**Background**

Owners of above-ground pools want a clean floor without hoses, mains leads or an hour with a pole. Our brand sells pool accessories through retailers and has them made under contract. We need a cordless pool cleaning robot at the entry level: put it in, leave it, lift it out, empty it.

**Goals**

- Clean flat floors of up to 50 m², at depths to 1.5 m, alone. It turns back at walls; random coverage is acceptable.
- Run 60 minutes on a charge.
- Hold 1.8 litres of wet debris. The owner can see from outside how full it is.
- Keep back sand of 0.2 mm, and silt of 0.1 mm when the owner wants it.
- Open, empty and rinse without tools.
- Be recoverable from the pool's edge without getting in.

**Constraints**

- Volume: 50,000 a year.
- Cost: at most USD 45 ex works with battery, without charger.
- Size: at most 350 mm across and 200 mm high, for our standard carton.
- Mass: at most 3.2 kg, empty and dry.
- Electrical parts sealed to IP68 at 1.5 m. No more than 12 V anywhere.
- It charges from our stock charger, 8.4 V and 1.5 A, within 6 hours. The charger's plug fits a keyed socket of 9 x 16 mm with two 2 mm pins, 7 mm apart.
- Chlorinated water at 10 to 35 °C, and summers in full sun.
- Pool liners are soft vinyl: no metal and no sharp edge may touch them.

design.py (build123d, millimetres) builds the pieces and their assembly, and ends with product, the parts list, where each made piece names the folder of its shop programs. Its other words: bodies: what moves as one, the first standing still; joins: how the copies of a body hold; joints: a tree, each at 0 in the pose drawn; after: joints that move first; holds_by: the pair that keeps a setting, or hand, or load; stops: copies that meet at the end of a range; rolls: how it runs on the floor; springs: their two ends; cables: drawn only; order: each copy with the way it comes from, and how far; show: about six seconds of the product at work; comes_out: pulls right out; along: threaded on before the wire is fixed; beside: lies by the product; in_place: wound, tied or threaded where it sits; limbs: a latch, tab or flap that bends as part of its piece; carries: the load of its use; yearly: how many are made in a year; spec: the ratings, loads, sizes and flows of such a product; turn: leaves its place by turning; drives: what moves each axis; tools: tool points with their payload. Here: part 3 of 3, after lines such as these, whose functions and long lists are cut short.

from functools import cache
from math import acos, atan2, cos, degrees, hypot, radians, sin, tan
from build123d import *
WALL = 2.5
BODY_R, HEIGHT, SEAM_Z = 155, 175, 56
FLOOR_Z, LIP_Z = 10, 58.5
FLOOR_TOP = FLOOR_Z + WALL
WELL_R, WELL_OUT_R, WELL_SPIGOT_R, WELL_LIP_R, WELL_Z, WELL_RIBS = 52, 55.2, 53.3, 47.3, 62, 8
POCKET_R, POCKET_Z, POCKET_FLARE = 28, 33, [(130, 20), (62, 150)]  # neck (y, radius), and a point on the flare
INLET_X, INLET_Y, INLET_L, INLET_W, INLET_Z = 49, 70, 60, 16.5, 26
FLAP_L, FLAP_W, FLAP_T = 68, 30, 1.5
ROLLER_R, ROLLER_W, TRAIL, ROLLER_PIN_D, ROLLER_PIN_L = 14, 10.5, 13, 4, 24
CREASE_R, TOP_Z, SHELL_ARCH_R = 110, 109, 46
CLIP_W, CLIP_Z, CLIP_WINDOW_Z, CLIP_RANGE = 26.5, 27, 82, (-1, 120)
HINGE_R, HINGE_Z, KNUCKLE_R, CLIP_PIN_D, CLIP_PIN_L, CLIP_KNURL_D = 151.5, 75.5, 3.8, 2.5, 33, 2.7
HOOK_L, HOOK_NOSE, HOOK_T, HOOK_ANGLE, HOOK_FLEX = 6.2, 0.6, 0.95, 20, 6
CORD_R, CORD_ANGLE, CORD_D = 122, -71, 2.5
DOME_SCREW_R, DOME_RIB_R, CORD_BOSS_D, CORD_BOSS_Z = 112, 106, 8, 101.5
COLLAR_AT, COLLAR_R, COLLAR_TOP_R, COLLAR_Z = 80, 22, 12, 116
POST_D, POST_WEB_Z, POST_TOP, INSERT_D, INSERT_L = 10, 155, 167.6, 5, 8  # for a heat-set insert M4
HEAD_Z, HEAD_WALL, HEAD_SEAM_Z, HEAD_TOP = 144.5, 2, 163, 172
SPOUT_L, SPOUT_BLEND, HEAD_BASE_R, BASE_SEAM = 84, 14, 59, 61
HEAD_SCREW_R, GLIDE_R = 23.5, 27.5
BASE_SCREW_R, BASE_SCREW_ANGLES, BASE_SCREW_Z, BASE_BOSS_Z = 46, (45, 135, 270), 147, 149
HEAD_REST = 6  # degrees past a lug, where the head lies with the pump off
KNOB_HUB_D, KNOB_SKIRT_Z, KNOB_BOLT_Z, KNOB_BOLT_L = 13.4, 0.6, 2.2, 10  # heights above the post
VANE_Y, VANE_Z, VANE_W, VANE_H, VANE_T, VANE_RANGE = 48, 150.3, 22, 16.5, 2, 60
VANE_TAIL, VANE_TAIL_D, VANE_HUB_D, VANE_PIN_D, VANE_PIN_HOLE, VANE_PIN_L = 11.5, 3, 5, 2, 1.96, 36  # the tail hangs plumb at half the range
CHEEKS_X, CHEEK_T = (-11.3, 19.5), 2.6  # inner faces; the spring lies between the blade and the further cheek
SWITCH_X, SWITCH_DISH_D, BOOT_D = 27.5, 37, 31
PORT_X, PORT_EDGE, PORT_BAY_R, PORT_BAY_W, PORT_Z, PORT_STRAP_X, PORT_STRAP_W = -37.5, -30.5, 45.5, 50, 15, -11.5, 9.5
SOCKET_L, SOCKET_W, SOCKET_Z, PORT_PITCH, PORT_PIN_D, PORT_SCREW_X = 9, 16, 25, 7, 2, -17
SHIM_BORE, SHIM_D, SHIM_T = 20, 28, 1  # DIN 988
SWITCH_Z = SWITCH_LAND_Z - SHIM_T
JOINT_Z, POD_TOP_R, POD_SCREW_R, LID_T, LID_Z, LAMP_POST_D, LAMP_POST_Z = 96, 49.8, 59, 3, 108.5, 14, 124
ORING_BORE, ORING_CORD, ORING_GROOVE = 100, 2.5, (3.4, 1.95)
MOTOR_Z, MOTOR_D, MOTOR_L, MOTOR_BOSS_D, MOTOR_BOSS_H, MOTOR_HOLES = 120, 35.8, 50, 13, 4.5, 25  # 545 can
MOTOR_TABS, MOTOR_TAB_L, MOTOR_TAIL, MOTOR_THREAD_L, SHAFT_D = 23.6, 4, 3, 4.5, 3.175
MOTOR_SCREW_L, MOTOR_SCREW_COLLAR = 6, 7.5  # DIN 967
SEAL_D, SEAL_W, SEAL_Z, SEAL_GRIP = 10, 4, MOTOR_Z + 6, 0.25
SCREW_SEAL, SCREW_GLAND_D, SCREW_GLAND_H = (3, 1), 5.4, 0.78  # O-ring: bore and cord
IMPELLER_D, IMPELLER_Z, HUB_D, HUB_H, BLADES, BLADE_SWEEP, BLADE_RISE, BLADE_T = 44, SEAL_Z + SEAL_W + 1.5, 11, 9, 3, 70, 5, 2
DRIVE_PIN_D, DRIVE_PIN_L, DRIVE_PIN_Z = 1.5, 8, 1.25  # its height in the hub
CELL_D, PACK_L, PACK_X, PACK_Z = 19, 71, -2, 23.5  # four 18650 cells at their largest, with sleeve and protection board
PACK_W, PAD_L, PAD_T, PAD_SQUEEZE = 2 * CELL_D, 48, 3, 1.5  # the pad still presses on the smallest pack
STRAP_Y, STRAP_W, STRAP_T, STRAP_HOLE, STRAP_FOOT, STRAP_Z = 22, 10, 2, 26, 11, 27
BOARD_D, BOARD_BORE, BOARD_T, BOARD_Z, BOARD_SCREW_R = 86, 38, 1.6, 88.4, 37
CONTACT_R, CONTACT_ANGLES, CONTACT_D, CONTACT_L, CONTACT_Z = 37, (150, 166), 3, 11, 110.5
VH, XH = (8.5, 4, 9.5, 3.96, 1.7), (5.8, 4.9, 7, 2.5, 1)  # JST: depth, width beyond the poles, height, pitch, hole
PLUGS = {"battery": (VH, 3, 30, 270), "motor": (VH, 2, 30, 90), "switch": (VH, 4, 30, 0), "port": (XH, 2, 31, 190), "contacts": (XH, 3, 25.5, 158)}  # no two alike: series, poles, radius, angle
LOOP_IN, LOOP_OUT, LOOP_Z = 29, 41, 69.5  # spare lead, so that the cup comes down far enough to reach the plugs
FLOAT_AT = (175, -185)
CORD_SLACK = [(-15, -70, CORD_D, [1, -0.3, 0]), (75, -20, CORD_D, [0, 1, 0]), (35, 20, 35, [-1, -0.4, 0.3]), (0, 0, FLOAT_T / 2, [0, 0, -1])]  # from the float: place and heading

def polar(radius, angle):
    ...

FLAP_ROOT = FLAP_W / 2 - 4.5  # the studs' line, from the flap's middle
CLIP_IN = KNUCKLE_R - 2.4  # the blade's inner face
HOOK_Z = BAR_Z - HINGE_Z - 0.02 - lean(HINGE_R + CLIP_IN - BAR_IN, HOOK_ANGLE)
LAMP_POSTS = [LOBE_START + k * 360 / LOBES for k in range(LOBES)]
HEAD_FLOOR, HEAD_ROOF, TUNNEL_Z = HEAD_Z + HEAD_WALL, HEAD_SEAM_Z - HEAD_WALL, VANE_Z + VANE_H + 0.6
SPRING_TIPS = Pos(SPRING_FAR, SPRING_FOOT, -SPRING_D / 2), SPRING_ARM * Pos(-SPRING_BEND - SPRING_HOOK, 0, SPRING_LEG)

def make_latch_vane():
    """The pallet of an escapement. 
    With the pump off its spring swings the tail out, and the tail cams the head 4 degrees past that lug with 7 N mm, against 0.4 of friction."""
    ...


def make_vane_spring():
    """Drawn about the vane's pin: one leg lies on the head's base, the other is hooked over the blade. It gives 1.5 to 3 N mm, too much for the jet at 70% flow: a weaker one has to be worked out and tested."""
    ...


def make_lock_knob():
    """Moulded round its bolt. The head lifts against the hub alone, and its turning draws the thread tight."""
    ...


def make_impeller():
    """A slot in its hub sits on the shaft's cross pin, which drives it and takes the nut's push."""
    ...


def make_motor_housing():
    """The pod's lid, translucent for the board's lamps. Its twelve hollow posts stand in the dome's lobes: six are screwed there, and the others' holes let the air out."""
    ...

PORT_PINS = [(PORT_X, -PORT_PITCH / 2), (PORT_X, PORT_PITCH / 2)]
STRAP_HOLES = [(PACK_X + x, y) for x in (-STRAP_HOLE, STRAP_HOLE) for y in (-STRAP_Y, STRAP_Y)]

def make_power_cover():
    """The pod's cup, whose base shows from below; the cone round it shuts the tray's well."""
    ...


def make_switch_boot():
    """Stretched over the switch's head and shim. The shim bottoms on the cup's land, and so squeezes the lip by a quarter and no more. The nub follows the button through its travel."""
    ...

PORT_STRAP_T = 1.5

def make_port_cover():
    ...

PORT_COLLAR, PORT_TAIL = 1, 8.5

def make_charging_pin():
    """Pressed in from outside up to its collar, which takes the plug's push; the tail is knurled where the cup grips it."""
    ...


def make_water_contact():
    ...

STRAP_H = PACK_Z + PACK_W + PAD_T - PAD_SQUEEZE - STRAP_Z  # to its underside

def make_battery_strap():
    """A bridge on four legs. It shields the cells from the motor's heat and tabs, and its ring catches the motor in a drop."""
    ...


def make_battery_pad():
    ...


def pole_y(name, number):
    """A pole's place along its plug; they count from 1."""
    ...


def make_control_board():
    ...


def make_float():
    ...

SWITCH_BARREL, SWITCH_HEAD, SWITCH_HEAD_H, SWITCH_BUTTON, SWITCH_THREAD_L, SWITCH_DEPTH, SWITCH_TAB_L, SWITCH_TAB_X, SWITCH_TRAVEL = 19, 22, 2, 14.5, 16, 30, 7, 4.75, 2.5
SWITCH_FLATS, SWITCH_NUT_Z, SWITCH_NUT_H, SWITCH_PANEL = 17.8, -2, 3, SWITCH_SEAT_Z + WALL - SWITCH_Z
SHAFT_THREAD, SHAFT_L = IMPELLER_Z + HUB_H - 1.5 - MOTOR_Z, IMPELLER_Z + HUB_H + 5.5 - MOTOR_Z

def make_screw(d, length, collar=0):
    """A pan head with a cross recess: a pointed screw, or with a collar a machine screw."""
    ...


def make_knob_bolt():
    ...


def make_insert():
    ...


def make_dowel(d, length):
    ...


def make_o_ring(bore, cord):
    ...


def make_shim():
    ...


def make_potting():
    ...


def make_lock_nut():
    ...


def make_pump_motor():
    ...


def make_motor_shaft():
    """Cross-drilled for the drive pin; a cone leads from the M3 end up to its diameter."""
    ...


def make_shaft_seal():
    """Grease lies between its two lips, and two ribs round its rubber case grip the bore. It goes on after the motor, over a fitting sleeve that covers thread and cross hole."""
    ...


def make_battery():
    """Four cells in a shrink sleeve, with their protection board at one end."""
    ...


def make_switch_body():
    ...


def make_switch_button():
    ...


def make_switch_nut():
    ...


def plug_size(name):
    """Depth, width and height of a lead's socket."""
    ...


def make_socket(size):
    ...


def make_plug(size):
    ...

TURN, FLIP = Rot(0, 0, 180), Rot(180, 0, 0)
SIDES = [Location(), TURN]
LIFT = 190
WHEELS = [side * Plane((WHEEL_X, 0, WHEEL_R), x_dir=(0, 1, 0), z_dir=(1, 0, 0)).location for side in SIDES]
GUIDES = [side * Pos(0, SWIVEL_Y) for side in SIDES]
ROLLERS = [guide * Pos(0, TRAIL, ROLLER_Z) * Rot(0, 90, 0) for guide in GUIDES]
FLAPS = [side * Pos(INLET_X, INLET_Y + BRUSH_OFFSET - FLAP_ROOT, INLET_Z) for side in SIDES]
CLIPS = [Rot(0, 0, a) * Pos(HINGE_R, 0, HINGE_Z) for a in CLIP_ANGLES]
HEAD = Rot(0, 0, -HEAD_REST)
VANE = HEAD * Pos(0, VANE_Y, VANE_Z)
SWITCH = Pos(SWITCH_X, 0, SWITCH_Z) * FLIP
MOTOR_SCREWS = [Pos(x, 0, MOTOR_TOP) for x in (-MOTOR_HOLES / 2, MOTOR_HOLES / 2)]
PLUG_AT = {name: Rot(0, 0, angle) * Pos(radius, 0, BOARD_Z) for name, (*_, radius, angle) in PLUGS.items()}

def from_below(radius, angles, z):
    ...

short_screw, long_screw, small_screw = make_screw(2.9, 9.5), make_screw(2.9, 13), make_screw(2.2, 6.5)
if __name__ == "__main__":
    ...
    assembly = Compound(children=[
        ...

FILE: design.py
        *[HEAD * at * small_screw for at in from_below(HEAD_SCREW_R, range(90, 360, 120), HEAD_ROOF)],  # Head screw
        *[HEAD * at * make_screw(2.2, 9.5) for at in from_below(BASE_SCREW_R, BASE_SCREW_ANGLES, BASE_SCREW_Z)],  # Base screw
        VANE * make_latch_vane(),  # Latch vane-1
        VANE * make_vane_spring(),  # Vane spring-1
        VANE * Pos((sum(CHEEKS_X) - VANE_PIN_L) / 2, 0) * Rot(0, 90, 0) * make_dowel(VANE_PIN_D, VANE_PIN_L),  # Vane pin-1
        Pos(0, 0, POST_TOP) * make_lock_knob(),  # Lock knob-1
        Pos(0, 0, POST_TOP + KNOB_BOLT_Z) * make_knob_bolt(),  # Knob bolt-1
        Pos(0, 0, POST_TOP) * make_insert(),  # Knob insert-1
        Location() * make_motor_housing(),  # Motor housing-1
        *[at * short_screw for at in from_below(COLLAR_AT, LAMP_POSTS[::2], LAMP_POST_Z - WALL)],  # Pod screw
        Pos(0, 0, MOTOR_Z) * make_pump_motor(),  # Pump motor-1
        Pos(0, 0, MOTOR_Z) * make_motor_shaft(),  # Motor shaft-1
        *[at * Pos(0, 0, -SCREW_GLAND_H / 2) * make_o_ring(*SCREW_SEAL) for at in MOTOR_SCREWS],  # Screw seal
        *[at * make_screw(3, MOTOR_SCREW_L, MOTOR_SCREW_COLLAR) for at in MOTOR_SCREWS],  # Motor screw
        Pos(0, 0, SEAL_Z) * make_shaft_seal(),  # Shaft seal-1
        Pos(0, DRIVE_PIN_L / 2, IMPELLER_Z + DRIVE_PIN_Z) * Rot(90, 0, 0) * make_dowel(DRIVE_PIN_D, DRIVE_PIN_L),  # Drive pin-1
        Pos(0, 0, IMPELLER_Z) * make_impeller(),  # Impeller-1
        Pos(0, 0, IMPELLER_Z + HUB_H) * make_lock_nut(),  # Impeller nut-1
        *[Pos(*polar(CONTACT_R, a), CONTACT_Z) * make_water_contact() for a in CONTACT_ANGLES],  # Water contact
        Pos(0, 0, BOARD_Z) * make_control_board(),  # Control board-1
        *[at * short_screw for at in from_below(BOARD_SCREW_R, range(45, 360, 90), BOARD_Z)],  # Board screw
        PLUG_AT["battery"] * make_socket(plug_size("battery")),  # Battery socket-1
        PLUG_AT["battery"] * make_plug(plug_size("battery")),  # Battery plug-1
        PLUG_AT["motor"] * make_socket(plug_size("motor")),  # Power socket-1
        PLUG_AT["motor"] * make_plug(plug_size("motor")),  # Power plug-1
        PLUG_AT["switch"] * make_socket(plug_size("switch")),  # Switch socket-1
        PLUG_AT["switch"] * make_plug(plug_size("switch")),  # Switch plug-1
        PLUG_AT["port"] * make_socket(plug_size("port")),  # Signal socket-1
        PLUG_AT["port"] * make_plug(plug_size("port")),  # Signal plug-1
        PLUG_AT["contacts"] * make_socket(plug_size("contacts")),  # Sensor socket-1
        PLUG_AT["contacts"] * make_plug(plug_size("contacts")),  # Sensor plug-1
        Location() * make_power_cover(),  # Power cover-1
        Pos(0, 0, JOINT_Z - ORING_GROOVE[1] / 2) * make_o_ring(ORING_BORE, ORING_CORD),  # Cover seal-1
        *[at * long_screw for at in from_below(POD_SCREW_R, range(0, 360, 60), JOINT_Z - 4)],  # Cover screw
        Pos(PACK_X, 0, PACK_Z) * make_battery(),  # Battery-1
        Pos(PACK_X, 0, STRAP_Z + STRAP_H - PAD_T) * make_battery_pad(),  # Battery pad-1
        Pos(PACK_X, 0, STRAP_Z) * make_battery_strap(),  # Battery strap-1
        *[Pos(x, y, STRAP_Z + WALL) * short_screw for x, y in STRAP_HOLES],  # Strap screw
        SWITCH * make_switch_body(),  # Switch-1
        SWITCH * make_switch_button(),  # Switch button-1
        SWITCH * Pos(0, 0, -SWITCH_PANEL - SWITCH_NUT_Z) * Rot(0, 0, 30) * make_switch_nut(),  # Switch nut-1
        Pos(SWITCH_X, 0, SWITCH_Z) * make_shim(),  # Switch shim-1
        Pos(SWITCH_X, 0) * make_switch_boot(),  # Switch boot-1
        *[Pos(x, y, SOCKET_Z - PORT_COLLAR) * make_charging_pin() for x, y in PORT_PINS],  # Charging pin
        Location() * make_potting(),  # Potting-1
        Location() * make_port_cover(),  # Port cover-1
        Pos(PORT_SCREW_X, 0, PORT_Z - PORT_STRAP_T) * FLIP * small_screw,  # Port screw-1
        Pos(*FLOAT_AT) * make_float(),  # Float-1
    ])


def made(folder, material, finish, **more):
    return {"folder": folder, "material": material, "finish": finish, **more}


def stainless(name):
    return {"bought": name, "material": "stainless steel 316", "finish": "stainless steel"}


def copies(name, count):
    return [f"{name}-{k + 1}" for k in range(count)]


def point(place, *offset):
    return list((place * Pos(*offset)).position)


def way(place, *direction):
    return [round(v, 6) for v in (place * Pos(*direction)).position - place.position]


def hinge(name, on, moves, place, axis, **more):
    return {"name": name, "type": "hinge", "on": on, "moves": moves, "at": point(place, 0, 0, 0), "axis": way(place, *axis), **more}


def put(names, direction=None, travel=0):
    return {"put": [names] if isinstance(names, str) else names} | ({"from": direction, "travel": travel} if direction else {})


def lead(colour, d, *stations):
    return {"d": d, "finish": f"{colour} plastic", "through": [["top", list(at), list(direction)] for at, direction in stations]}


def pole(name, number):
    """Where a lead leaves its plug."""
    return point(PLUG_AT[name], 0, pole_y(name, number), -plug_size(name)[2] - 2.5)


def spare(name, layer):
    """A flat loop of lead that lies beside its plug, above the battery."""
    start, z = PLUGS[name][-1], LOOP_Z + 1.8 * layer
    stations = (LOOP_OUT, 25, 90), (LOOP_OUT, 52, 90), ((LOOP_IN + LOOP_OUT) / 2, 62, 180), (LOOP_IN, 50, 270), (LOOP_IN, 28, 270)  # radius, angle on from the plug, heading
    return [((*polar(radius, start + on), z), (*polar(1, start + on + heading), 0)) for radius, on, heading in stations]


def connector(name, part):
    """A lead's header or plug, as it is bought."""
    series, poles, *_ = PLUGS[name]
    title, amps, grams = ("VH", 10, 0.33) if series == VH else ("XH", 3, 0.15)
    return {"bought": f"JST {title} {part}, {poles} poles, {amps} A", "material": "PA6", "finish": "white plastic", "grams": round(grams * poles, 1)}


UP, DOWN = [0, 0, 1], [0, 0, -1]
WHITE, GREY, BLUE = "#e6e8ee plastic", "#c9cbd0 plastic", "#62b8f2 plastic"
MOTOR = "brushed DC pump motor 545, 7.4 V 27 W, 4400 rpm, long stainless shaft, cross-drilled, with M3 end"
BUTTON = "panel push button 19 mm, latching, flush, with flats, 5 A"
CONNECTORS = {"Battery": "battery", "Power": "motor", "Switch": "switch", "Signal": "port", "Sensor": "contacts"}
ENDS, HANDS, POLES = ("rear", "front"), ("right", "left"), ((-1, "red"), (1, "black"))
CLIPS_OPEN = {f"clip {k + 1}": 80 for k in range(4)}
HOOKS_SPRUNG = {f"hook {k + 1}": HOOK_FLEX for k in range(4)}
FLAPS_OPEN = {f"{end} flap": 60 for end in ENDS}

product = {
    "name": "Cordless pool cleaning robot",
    "yearly": 50000,
    "pieces": {
        "Tray": made("tray", "PC", "clear"),  # UV-stabilised, as are the dome, wheels, wheel caps, clips and knob
        "Brush strip": made("brush_strip", "TPE", "#8d8f92 rubber"),
        "Inlet flap": made("inlet_flap", "silicone", "#b4b8c0 rubber"),
        "Ballast weight": made("ballast_weight", "stainless steel 316", "stainless steel"),
        "Ballast case": made("ballast_case", "ABS", GREY),
        "Ballast screw": stainless("TAPPING 2.9x9.5"),
        "Wheel": made("wheel", "ABS", "#d5d6d9 plastic"),
        "Tread": made("tread", "TPE", BLUE),
        "Wheel pin": made("wheel_pin", "acetal (POM)", GREY),
        "Wheel screw": stainless("TAPPING 4.2x16"),
        "Wheel cap": made("wheel_cap", "ABS", "#d5d6d9 plastic"),
        "Guide fork": made("guide_fork", "acetal (POM)", "#b8bec9 plastic"),
        "Guide roller": made("guide_roller", "acetal (POM)", "#b8bec9 plastic"),
        "Roller pin": stainless(f"knurled pin {ROLLER_PIN_D} x {ROLLER_PIN_L}, straight knurl 4.3 at one end"),  # drawn without its knurl
        "Standard filter": made("standard_filter", "PP", "#dcdde0 plastic"),
        "Standard mesh": made("standard_mesh", "fabric", "#b9b8b3 fabric"),  # polyester, 150 micron
        "Fine filter": made("fine_filter", "PP", "#dcdde0 plastic"),
        "Fine mesh": made("fine_mesh", "fabric", "#b9b8b3 fabric"),  # polyester, 70 micron
        "Shell": made("shell", "ASA", WHITE),
        "Trim strip": made("trim_strip", "ASA", "#9be2fb plastic", set=True),
        "Clip": made("clip", "acetal (POM)", WHITE),
        "Clip pin": stainless(f"knurled pin {CLIP_PIN_D} x {CLIP_PIN_L}, straight knurl {CLIP_KNURL_D} at both ends"),  # drawn without its knurls
        "Dome": made("dome", "PC", "clear"),
        "Dome screw": stainless("TAPPING 2.9x9.5"),
        "Glide ring": made("glide_ring", "acetal (POM)", WHITE),
        "Head base": made("head_base", "ASA", WHITE),
        "Head body": made("head_body", "ASA", WHITE),
        "Head cover": made("head_cover", "ASA", WHITE),
        "Head screw": stainless("TAPPING 2.2x6.5"),
        "Base screw": stainless("TAPPING 2.2x9.5"),
        "Latch vane": made("latch_vane", "acetal (POM)", GREY),
        "Vane spring": made("vane_spring", "stainless steel 316", "stainless steel"),
        "Vane pin": stainless(f"knurled pin {VANE_PIN_D} x {VANE_PIN_L}, straight knurl 2.2 at one end"),  # drawn without its knurl
        "Lock knob": made("lock_knob", "acetal (POM)", GREY),
        "Knob bolt": stainless(f"ISO4017 M4x{KNOB_BOLT_L}"),
        "Knob insert": stainless(f"INSERT M4x{INSERT_L}"),
        "Motor housing": made("motor_housing", "PC", "#4a9fc4 plastic"),  # a translucent blue
        "Pod screw": stainless("TAPPING 2.9x9.5"),
        "Pump motor": {"bought": MOTOR, "material": "steel", "finish": "zinc steel", "grams": 158,
                       "threads": [{"male": False, "d": 3, "pitch": 0.5, "from": [x, 0, 0], "to": [x, 0, -MOTOR_THREAD_L]} for x in (-MOTOR_HOLES / 2, MOTOR_HOLES / 2)]},
        "Motor shaft": {"bought": MOTOR, "material": "stainless steel 316", "finish": "stainless steel", "grams": 5,
                        "threads": [{"male": True, "d": 3, "pitch": 0.5, "from": [0, 0, SHAFT_THREAD], "to": [0, 0, SHAFT_L]}]},
        "Screw seal": {"bought": "ORING {}x{}".format(*SCREW_SEAL), "material": "rubber EPDM"},
        "Motor screw": {**stainless(f"pan head screw with collar M3 x {MOTOR_SCREW_L}, DIN 967"), "threads": [{"male": True, "d": 3, "pitch": 0.5, "from": [0, 0, 0], "to": [0, 0, -MOTOR_SCREW_L]}]},
        "Shaft seal": {"bought": "rotary shaft seal 3.175 x 10 x 4, two lips, FKM, greased", "material": "rubber FKM", "finish": "black rubber", "grams": 0.6},
        "Drive pin": stainless(f"ISO2338 {DRIVE_PIN_D}x{DRIVE_PIN_L}"),
        "Impeller": made("impeller", "PA6-GF30", "#33363b plastic"),
        "Impeller nut": stainless("ISO10511 M3"),
        "Water contact": made("water_contact", "stainless steel 316", "stainless steel"),
        "Control board": made("control_board", "FR4", "green"),
        "Board screw": stainless("TAPPING 2.9x9.5"),
        **{f"{kind} socket": connector(name, "header") for kind, name in CONNECTORS.items()},
        **{f"{kind} plug": connector(name, "plug") for kind, name in CONNECTORS.items()},
        "Power cover": made("power_cover", "ABS", "#9aa3b0 plastic"),
        "Cover seal": {"bought": f"ORING {ORING_BORE}x{ORING_CORD}", "material": "silicone"},
        "Cover screw": stainless("TAPPING 2.9x13"),
        "Battery": {"bought": "Li-ion battery pack 2S2P 18650, 7.4 V 4000 mAh, with protection board and thermistor", "material": "steel", "finish": "#2f6fc0 plastic", "grams": 195},
        "Battery pad": made("battery_pad", "foam", "black rubber"),
        "Battery strap": made("battery_strap", "ABS", "#33363b plastic"),
        "Strap screw": stainless("TAPPING 2.9x9.5"),
        "Switch": {"bought": BUTTON, "material": "stainless steel 304", "finish": "stainless steel", "grams": 21.6,
                   "threads": [{"male": True, "d": SWITCH_BARREL, "pitch": 1, "from": [0, 0, 0], "to": [0, 0, -SWITCH_THREAD_L]}]},
        "Switch button": {"bought": BUTTON, "material": "stainless steel 304", "finish": "stainless steel", "grams": 3.6},
        "Switch nut": {"bought": BUTTON, "material": "nickel brass", "finish": "nickel", "grams": 4.2,
                       "threads": [{"male": False, "d": SWITCH_BARREL, "pitch": 1, "from": [0, 0, SWITCH_NUT_Z], "to": [0, 0, SWITCH_NUT_Z - SWITCH_NUT_H]}]},
        "Switch shim": {"bought": f"shim ring {SHIM_BORE} x {SHIM_D} x {SHIM_T}, DIN 988", "material": "stainless steel 304", "finish": "stainless steel"},
        "Switch boot": made("switch_boot", "silicone", BLUE),
        "Charging pin": made("charging_pin", "brass C260", "gold"),
        "Potting": {"bought": "epoxy potting resin", "material": "resin", "finish": "black plastic", "grams": 0.3},
        "Port cover": made("port_cover", "silicone", BLUE),
        "Port screw": stainless("TAPPING 2.2x6.5"),
        "Float": made("float", "foam", BLUE),
    },
    "bodies": {
        "tray": ["Tray-1"],
        **{f"{hand} wheel": [f"Wheel-{k}", f"Tread-{k}", f"Wheel cap-{k}"] for k, hand in enumerate(HANDS, 1)},
        **{f"{end} fork": [f"Guide fork-{k}", f"Roller pin-{k}"] for k, end in enumerate(ENDS, 1)},
        **{f"{end} roller": [f"Guide roller-{k}"] for k, end in enumerate(ENDS, 1)},
        "top": [name for piece, count in {
            "Shell": 1, "Trim strip": 4, "Clip pin": 4, "Dome": 1, "Dome screw": 6, "Glide ring": 1, "Lock knob": 1, "Knob bolt": 1, "Knob insert": 1, "Motor housing": 1, "Pod screw": 6, "Pump motor": 1,
            "Screw seal": 2, "Motor screw": 2, "Shaft seal": 1, "Water contact": 2, "Control board": 1, "Board screw": 4, **{f"{kind} {part}": 1 for kind in CONNECTORS for part in ("socket", "plug")},
            "Power cover": 1, "Cover seal": 1, "Cover screw": 6, "Battery": 1, "Battery pad": 1, "Battery strap": 1, "Strap screw": 4, "Switch": 1, "Switch nut": 1, "Switch shim": 1,
            "Switch boot": 1, "Charging pin": 2, "Potting": 1, "Port cover": 1, "Port screw": 1}.items() for name in copies(piece, count)],
        **{f"clip {k}": [f"Clip-{k}"] for k in range(1, 5)},
        "head": ["Head body-1", "Head base-1", "Head cover-1", "Vane spring-1", "Vane pin-1", *copies("Head screw", 3), *copies("Base screw", 3)],
        "vane": ["Latch vane-1"],
        "rotor": ["Motor shaft-1", "Drive pin-1", "Impeller-1", "Impeller nut-1"],
        "button": ["Switch button-1"],
    },
    "joins": [
        *[[name, "Tray-1", "press"] for name in copies("Brush strip", 4) + copies("Inlet flap", 2)],
        *[[f"{piece}-{k}", f"{host}-{k}", how] for k in (1, 2) for piece, host, how in (("Tread", "Wheel", "overmould"), ("Wheel cap", "Wheel", "snap"), ("Roller pin", "Guide fork", "press"))],
        *[[name, "Tray-1", "snap"] for name in copies("Guide fork", 2)],
        ["Standard filter-1", "Standard mesh-1", "overmould"], ["Fine filter-1", "Fine mesh-1", "overmould"],
        ["Standard filter-1", "Tray-1", "rests"], ["Fine filter-1", "Standard filter-1", "rests"],
        *[[name, "Shell-1", "stake"] for name in copies("Trim strip", 4)],
        *[[name, "Shell-1", "press"] for name in copies("Clip pin", 4)],
        ["Vane pin-1", "Head base-1", "press"], ["Drive pin-1", "Motor shaft-1", "press"], ["Lock knob-1", "Knob bolt-1", "overmould"],
        ["Knob insert-1", "Dome-1", "press"],  # its knurl is melted in
        ["Shaft seal-1", "Motor housing-1", "press"], ["Port cover-1", "Power cover-1", "press"],
        *[[name, "Motor housing-1", "glue"] for name in copies("Water contact", 2)],
        *[[name, "Power cover-1", "press"] for name in copies("Charging pin", 2)],
        ["Potting-1", "Power cover-1", "glue"], ["Battery pad-1", "Battery strap-1", "glue"],
        *[[f"{kind} socket-1", "Control board-1", "solder"] for kind in CONNECTORS],
        *[[f"{kind} plug-1", f"{kind} socket-1", "press"] for kind in CONNECTORS],  # they latch
    ],
    "joints": [
        *[hinge(f"{hand} wheel", "tray", f"{hand} wheel", at, UP) for hand, at in zip(HANDS, WHEELS)],
        *[hinge(f"{end} swivel", "tray", f"{end} fork", at * Pos(0, 0, POCKET_Z), UP) for end, at in zip(ENDS, GUIDES)],
        *[hinge(f"{end} roller", f"{end} fork", f"{end} roller", at, UP) for end, at in zip(ENDS, ROLLERS)],
        # The top sits on the tray's rim under four clips. With them open a hand lifts it off, pod and all, and bares the filters and the well
        {"name": "lift", "type": "slide", "on": "tray", "moves": "top", "at": [0, 0, WELL_Z], "axis": UP, "range": [0, LIFT], "comes_out": True, "holds_by": "hand", "after": CLIPS_OPEN},
        # Open, a clip swings freely; shut, its sprung hook keeps it under the tray's bar
        *[hinge(f"clip {k}", "top", f"clip {k}", at, (0, -1, 0), range=list(CLIP_RANGE), holds_by="hand", after={f"hook {k}": HOOK_FLEX}) for k, at in enumerate(CLIPS, 1)],
        hinge("jet head", "top", "head", Pos(0, 0, HEAD_Z), UP, after={"latch vane": VANE_RANGE / 2}),  # there the tail passes between lugs and ramps
        hinge("latch vane", "head", "vane", VANE, (-1, 0, 0), range=[0, VANE_RANGE], holds_by="load"),
        hinge("impeller", "top", "rotor", Pos(0, 0, MOTOR_Z), DOWN),
        {"name": "switch", "type": "slide", "on": "top", "moves": "button", "at": [SWITCH_X, 0, SWITCH_Z - SWITCH_HEAD_H], "axis": UP, "range": [0, SWITCH_TRAVEL]},
    ],
    "stops": [{"joint": "lift", "at": 0, "between": ["Shell-1", "Tray-1"]}],
    "springs": [{"copy": "Vane spring-1", "from": ["head", point(VANE * SPRING_TIPS[0], 0, 0, 0)], "to": ["vane", point(VANE * SPRING_TIPS[1], 0, 0, 0)]}],
    "limbs": [{"name": f"{end} flap", "of": f"Inlet flap-{k}", "box": [[-FLAP_L, -FLAP_W, -1], [FLAP_L, FLAP_ROOT - 4, FLAP_T + 1]], "at": point(at, 0, FLAP_ROOT - 4, FLAP_T / 2), "axis": way(at, -1, 0, 0), "range": [0, 70]}
              for k, (end, at) in enumerate(zip(ENDS, FLAPS), 1)]
    + [{"name": f"hook {k}", "of": f"Clip-{k}", "box": [[CLIP_IN - HOOK_L - 2, -CLIP_W, HOOK_Z - 2 * HOOK_T], [CLIP_IN - 0.05, CLIP_W, HOOK_Z + HOOK_L / 2]],
        "at": point(at, CLIP_IN, 0, HOOK_Z - HOOK_T / 2), "axis": way(at, 0, -1, 0), "range": [0, HOOK_FLEX]} for k, at in enumerate(CLIPS, 1)],
    # At 27 W the pump moves 87 l/min and the jet pushes with 2.0 to 2.6 N; its swirl turns the head with 0.026 N m against 0.011 of friction.
    # When its shock switch feels a wall, or after 40 s without one, the controller stops the pump for a second, and the vane's spring sets the head past its lug.
    # It starts again at 70% for two seconds, and the swirl takes the head half round to the other lug.
    # While the head swings, the motor's reaction yaws the robot on its castors, so that each pass takes a new track.
    "drives": [{"joint": "impeller", "by": ["Pump motor-1", "Motor shaft-1"], "rated": 0.04, "peak": 0.056, "speed": 26400}],  # the peak is the board's limit of 5 A
    "tools": [{"on": "Tray-1", "at": [0, 0, FLOOR_TOP], "payload_kg": 1.8}],  # 1.8 litres of wet debris
    "carries": [{"on": ["Tray-1"], "newtons": 18}],

    "rolls": {"along": [0, -1, 0], "wheels": [*[[f"{hand} wheel", f"Tread-{k}"] for k, hand in enumerate(HANDS, 1)], *[[f"{end} roller", f"Guide roller-{k}"] for k, end in enumerate(ENDS, 1)]]},
    # Battery rail: pack, 7.4 V, 3.6 A running and 5 A at most, by its plug through a 7 A fuse to the switch, which cuts the motor.
    # Motor rail: from the switch to the motor's plug, and back through the MOSFET and its shunt.
    # 5 V rail: regulator on the board, fed from the switch or the port, 0.1 A, for the controller, the LEDs, the shock switch, the water contacts and the pack's thermistor.
    # Charging: 8.4 V 1.5 A from the port's pins by their plug and two MOSFETs back to back, which drop nothing at the end of the charge and leave the pins dead in the water.
    # The controller turns them on only for 8 to 8.6 V at the port and a pack at 0 to 45 C; it stops the pump when the pack reaches 55 C.
    "cables": [
        *[lead(colour, d, ((PACK_X + 2.5 * k, -PACK_L / 2 + 2, PACK_Z + PACK_W - 1.5), UP), *spare("battery", -k), (pole("battery", 2 + k), UP)) for k, colour, d in ((1, "red", 1.6), (0, "white", 1.1), (-1, "black", 1.6))],
        *[lead(colour, 1.6, ((-side * MOTOR_TABS / 2, 1.8, MOTOR_Z - MOTOR_L - 2.5), (0, 1, 0)), ((-side * 9, 18, MOTOR_Z - MOTOR_L - 2.2), (side * 0.3, 1, 0)), (pole("motor", number), UP)) for number, (side, colour) in enumerate(POLES, 1)],
        *[lead("red", 1.6, ((SWITCH_X + x, 0, SWITCH_Z + SWITCH_DEPTH + SWITCH_TAB_L), UP), *spare("switch", layer), (pole("switch", number), UP)) for number, layer, x in ((1, 1, 0), (4, -1, SWITCH_TAB_X))],
        *[lead(colour, 1.3, ((PORT_X, -side * PORT_PITCH / 2, SOCKET_Z + PORT_TAIL), UP), *spare("port", -side), (pole("port", number), UP)) for number, (side, colour) in enumerate(POLES, 1)],
        *[lead("yellow", 1.1, ((*polar(CONTACT_R, a), CONTACT_Z - CONTACT_L), DOWN), ((*polar(BOARD_D / 2 - 2, a), BOARD_Z + 5), (*polar(1, a), -0.6)), ((*polar(BOARD_D / 2 + 2, a), BOARD_Z - 1), DOWN),
               ((*polar(LOOP_IN + 5, a), BOARD_Z - 17), (*polar(-1, a), 0)), (pole("contacts", number), UP)) for number, a in zip((1, 3), CONTACT_ANGLES)],
        # The float's cord is knotted under the shell and tied to the float. It is 2 m long; drawn short, and ending where the float lies
        {"d": CORD_D, "finish": "white fabric", "through": [["top", [*polar(CORD_R, CORD_ANGLE), CORD_BOSS_Z - 1], UP], ["top", [*polar(CORD_R, CORD_ANGLE), TOP_Z + 8], UP],
                                                            ["top", [*polar(BODY_R + 40, CORD_ANGLE + 10), TOP_Z + 15], [*polar(1, CORD_ANGLE + 20), -0.7]],
                                                            *[["tray", [FLOAT_AT[0] + x, FLOAT_AT[1] + y, z], heading] for x, y, z, heading in CORD_SLACK]]},
    ],
    # The treads, the filters' frames and the knob are moulded onto their inserts
    "order": [
        put("Tray-1"),
        put(copies("Brush strip", 4), DOWN, 10),
        put(copies("Inlet flap", 2), UP, 70),
        put(copies("Ballast weight", 4), UP, 80),
        put(copies("Ballast case", 4), UP, 80),
        put(copies("Ballast screw", 4), UP, 60),
        *[step for k, side in enumerate(SIDES, 1) for step in (
            {"group": f"guide {k}", "steps": [put(f"Guide fork-{k}"), put(f"Guide roller-{k}", DOWN, 30), put(f"Roller pin-{k}", way(side, 1, 0, 0), 35)]},
            put(f"@guide {k}", DOWN, 60),
            {"group": f"wheel {k}", "steps": [put(f"Wheel-{k}"), put(f"Tread-{k}", way(side, -1, 0, 0), 40)]},
            put(f"@wheel {k}", way(side, 1, 0, 0), 45),
            *[put(f"{piece}-{k}", way(side, 1, 0, 0), 45) for piece in ("Wheel pin", "Wheel screw", "Wheel cap")])],
        *[step for grade in ("Standard", "Fine") for step in (
            {"group": grade, "steps": [put(f"{grade} mesh-1"), put(f"{grade} filter-1", UP, 25)]}, put(f"@{grade}", UP, 60))],
        {"group": "booted switch", "steps": [put(["Switch-1", "Switch button-1"]), put("Switch shim-1", UP, 40), put("Switch boot-1", DOWN, 15)]},
        {"group": "padded strap", "steps": [put("Battery strap-1"), put("Battery pad-1", DOWN, 40)]},
        {"group": "cup", "steps": [
            put("Power cover-1"), put(copies("Charging pin", 2), DOWN, 30), put("Potting-1") | {"in_place": "poured"}, put("@booted switch", DOWN, 50), put("Switch nut-1", UP, 90),
            put("Port cover-1", DOWN, 20), put("Port screw-1", DOWN, 20), put("Battery-1", UP, 90), put("@padded strap", UP, 90), put(copies("Strap screw", 4), UP, 90), put("Cover seal-1", UP, 10)]},
        {"group": "board", "steps": [put("Control board-1"), put([f"{kind} socket-1" for kind in CONNECTORS], DOWN, 15)]},
        {"group": "pod", "steps": [
            put("Motor housing-1"), put(copies("Water contact", 2), UP, 30), put(["Pump motor-1", "Motor shaft-1"], DOWN, 70), put(copies("Screw seal", 2), UP, 20), put(copies("Motor screw", 2), UP, 20),
            put("Shaft seal-1", UP, 25), put("Drive pin-1", [0, 1, 0], 10), put("@board", DOWN, 40), put(copies("Board screw", 4), DOWN, 40),
            put([f"{kind} plug-1" for kind in CONNECTORS], DOWN, 20), put("@cup", DOWN, 50), put(copies("Cover screw", 6), DOWN, 30), put("Impeller-1", UP, 25), put("Impeller nut-1", UP, 15)]},
        {"group": "sprung vane", "steps": [put("Latch vane-1"), put("Vane spring-1", way(VANE, 1, 0, 0), 15)]},
        {"group": "escapement", "steps": [put("Head base-1"), put("@sprung vane", way(VANE, 0, *polar(1, 90 + VANE_RANGE / 2)), 20), put("Vane pin-1", way(VANE, -1, 0, 0), 40)]},
        {"group": "jet", "steps": [
            put("Head body-1"), put("Head cover-1", UP, 20), put(copies("Head screw", 3), DOWN, 30), put("@escapement", DOWN, 30), put(copies("Base screw", 3), DOWN, 20)]},
        {"group": "knob", "steps": [put("Knob bolt-1"), put("Lock knob-1", UP, 15)]},
        {"group": "turret", "steps": [put("Dome-1"), put("Knob insert-1", UP, 15), put("Glide ring-1", UP, 30), put("@jet", UP, 40), put("@knob", UP, 20)]},
        *[{"group": f"latch {k}", "steps": [put(f"Clip-{k}"), put(f"Clip pin-{k}", way(at, 0, 1, 0), 35)]} for k, at in enumerate(CLIPS, 1)],
        {"group": "lid", "steps": [
            put("Shell-1"), put(copies("Trim strip", 4), UP, 20), put("@turret", DOWN, 130), put(copies("Dome screw", 6), DOWN, 60), put("@pod", DOWN, 100), put(copies("Pod screw", 6), DOWN, 80)]},
        put("@lid", UP, 100),
        *[put(f"@latch {k}", way(at, 1, 0, 0), 20) | {"turn": {"at": point(at, 0, 0, 0), "axis": way(at, 0, -1, 0), "angle": 30}} for k, at in enumerate(CLIPS, 1)],  # pressed in open, then snapped shut
        put("Float-1", UP, 30),
    ],
    "beside": ["Float-1"],
    "show": [
        {"move": HOOKS_SPRUNG, "seconds": 0.1}, {"move": CLIPS_OPEN, "seconds": 0.3}, {"move": {"lift": LIFT}, "seconds": 0.8}, {"move": {"lift": 0}, "seconds": 0.8},
        {"move": dict.fromkeys(CLIPS_OPEN, 0), "seconds": 0.3}, {"move": {**dict.fromkeys(HOOKS_SPRUNG, 0), "switch": 2}, "light": True, "seconds": 0.2},
        {"move": {"impeller": 360, "latch vane": VANE_RANGE, **FLAPS_OPEN}, "seconds": 0.2},
        {"move": {"impeller": 720, "jet head": HEAD_REST - 180}, "seconds": 0.4},
        {"move": {"impeller": 1200, "roll": -70, "rear swivel": 180}, "seconds": 0.4, "steady": True}, {"move": {"impeller": 2160, "roll": -220}, "seconds": 0.8, "steady": True},
        {"move": {"latch vane": VANE_RANGE / 2, **dict.fromkeys(FLAPS_OPEN, 0)}, "seconds": 0.15}, {"move": {"latch vane": 0, "jet head": -180}, "seconds": 0.15},
        {"move": {"impeller": 2520, "latch vane": VANE_RANGE, **FLAPS_OPEN}, "seconds": 0.2},
        {"move": {"impeller": 2880, "jet head": HEAD_REST - 360}, "seconds": 0.4},
        {"move": {"impeller": 3360, "roll": -150, "rear swivel": 360, "front swivel": 180}, "seconds": 0.4, "steady": True}, {"move": {"impeller": 4320, "roll": 0}, "seconds": 0.8, "steady": True},
    ],
    "spec": {
        "size": [2 * BODY_R, 2 * BODY_R, HEIGHT],
        "grams": 2700,
        "volts": 7.4, "watts": 27, "run_hours": 1,
        "ip": 68,  # the pod is IPX8, and all else floods
        "flows": [{"of": "water", "bar": 0.05, "in": [INLET_X, INLET_Y, (FLOOR_Z + INLET_Z) / 2], "out": point(HEAD, 0, SPOUT_L - 8, HEAD_FLOOR + 8),
                   "open": {**FLAPS_OPEN, "latch vane": VANE_RANGE}}],
    },
}
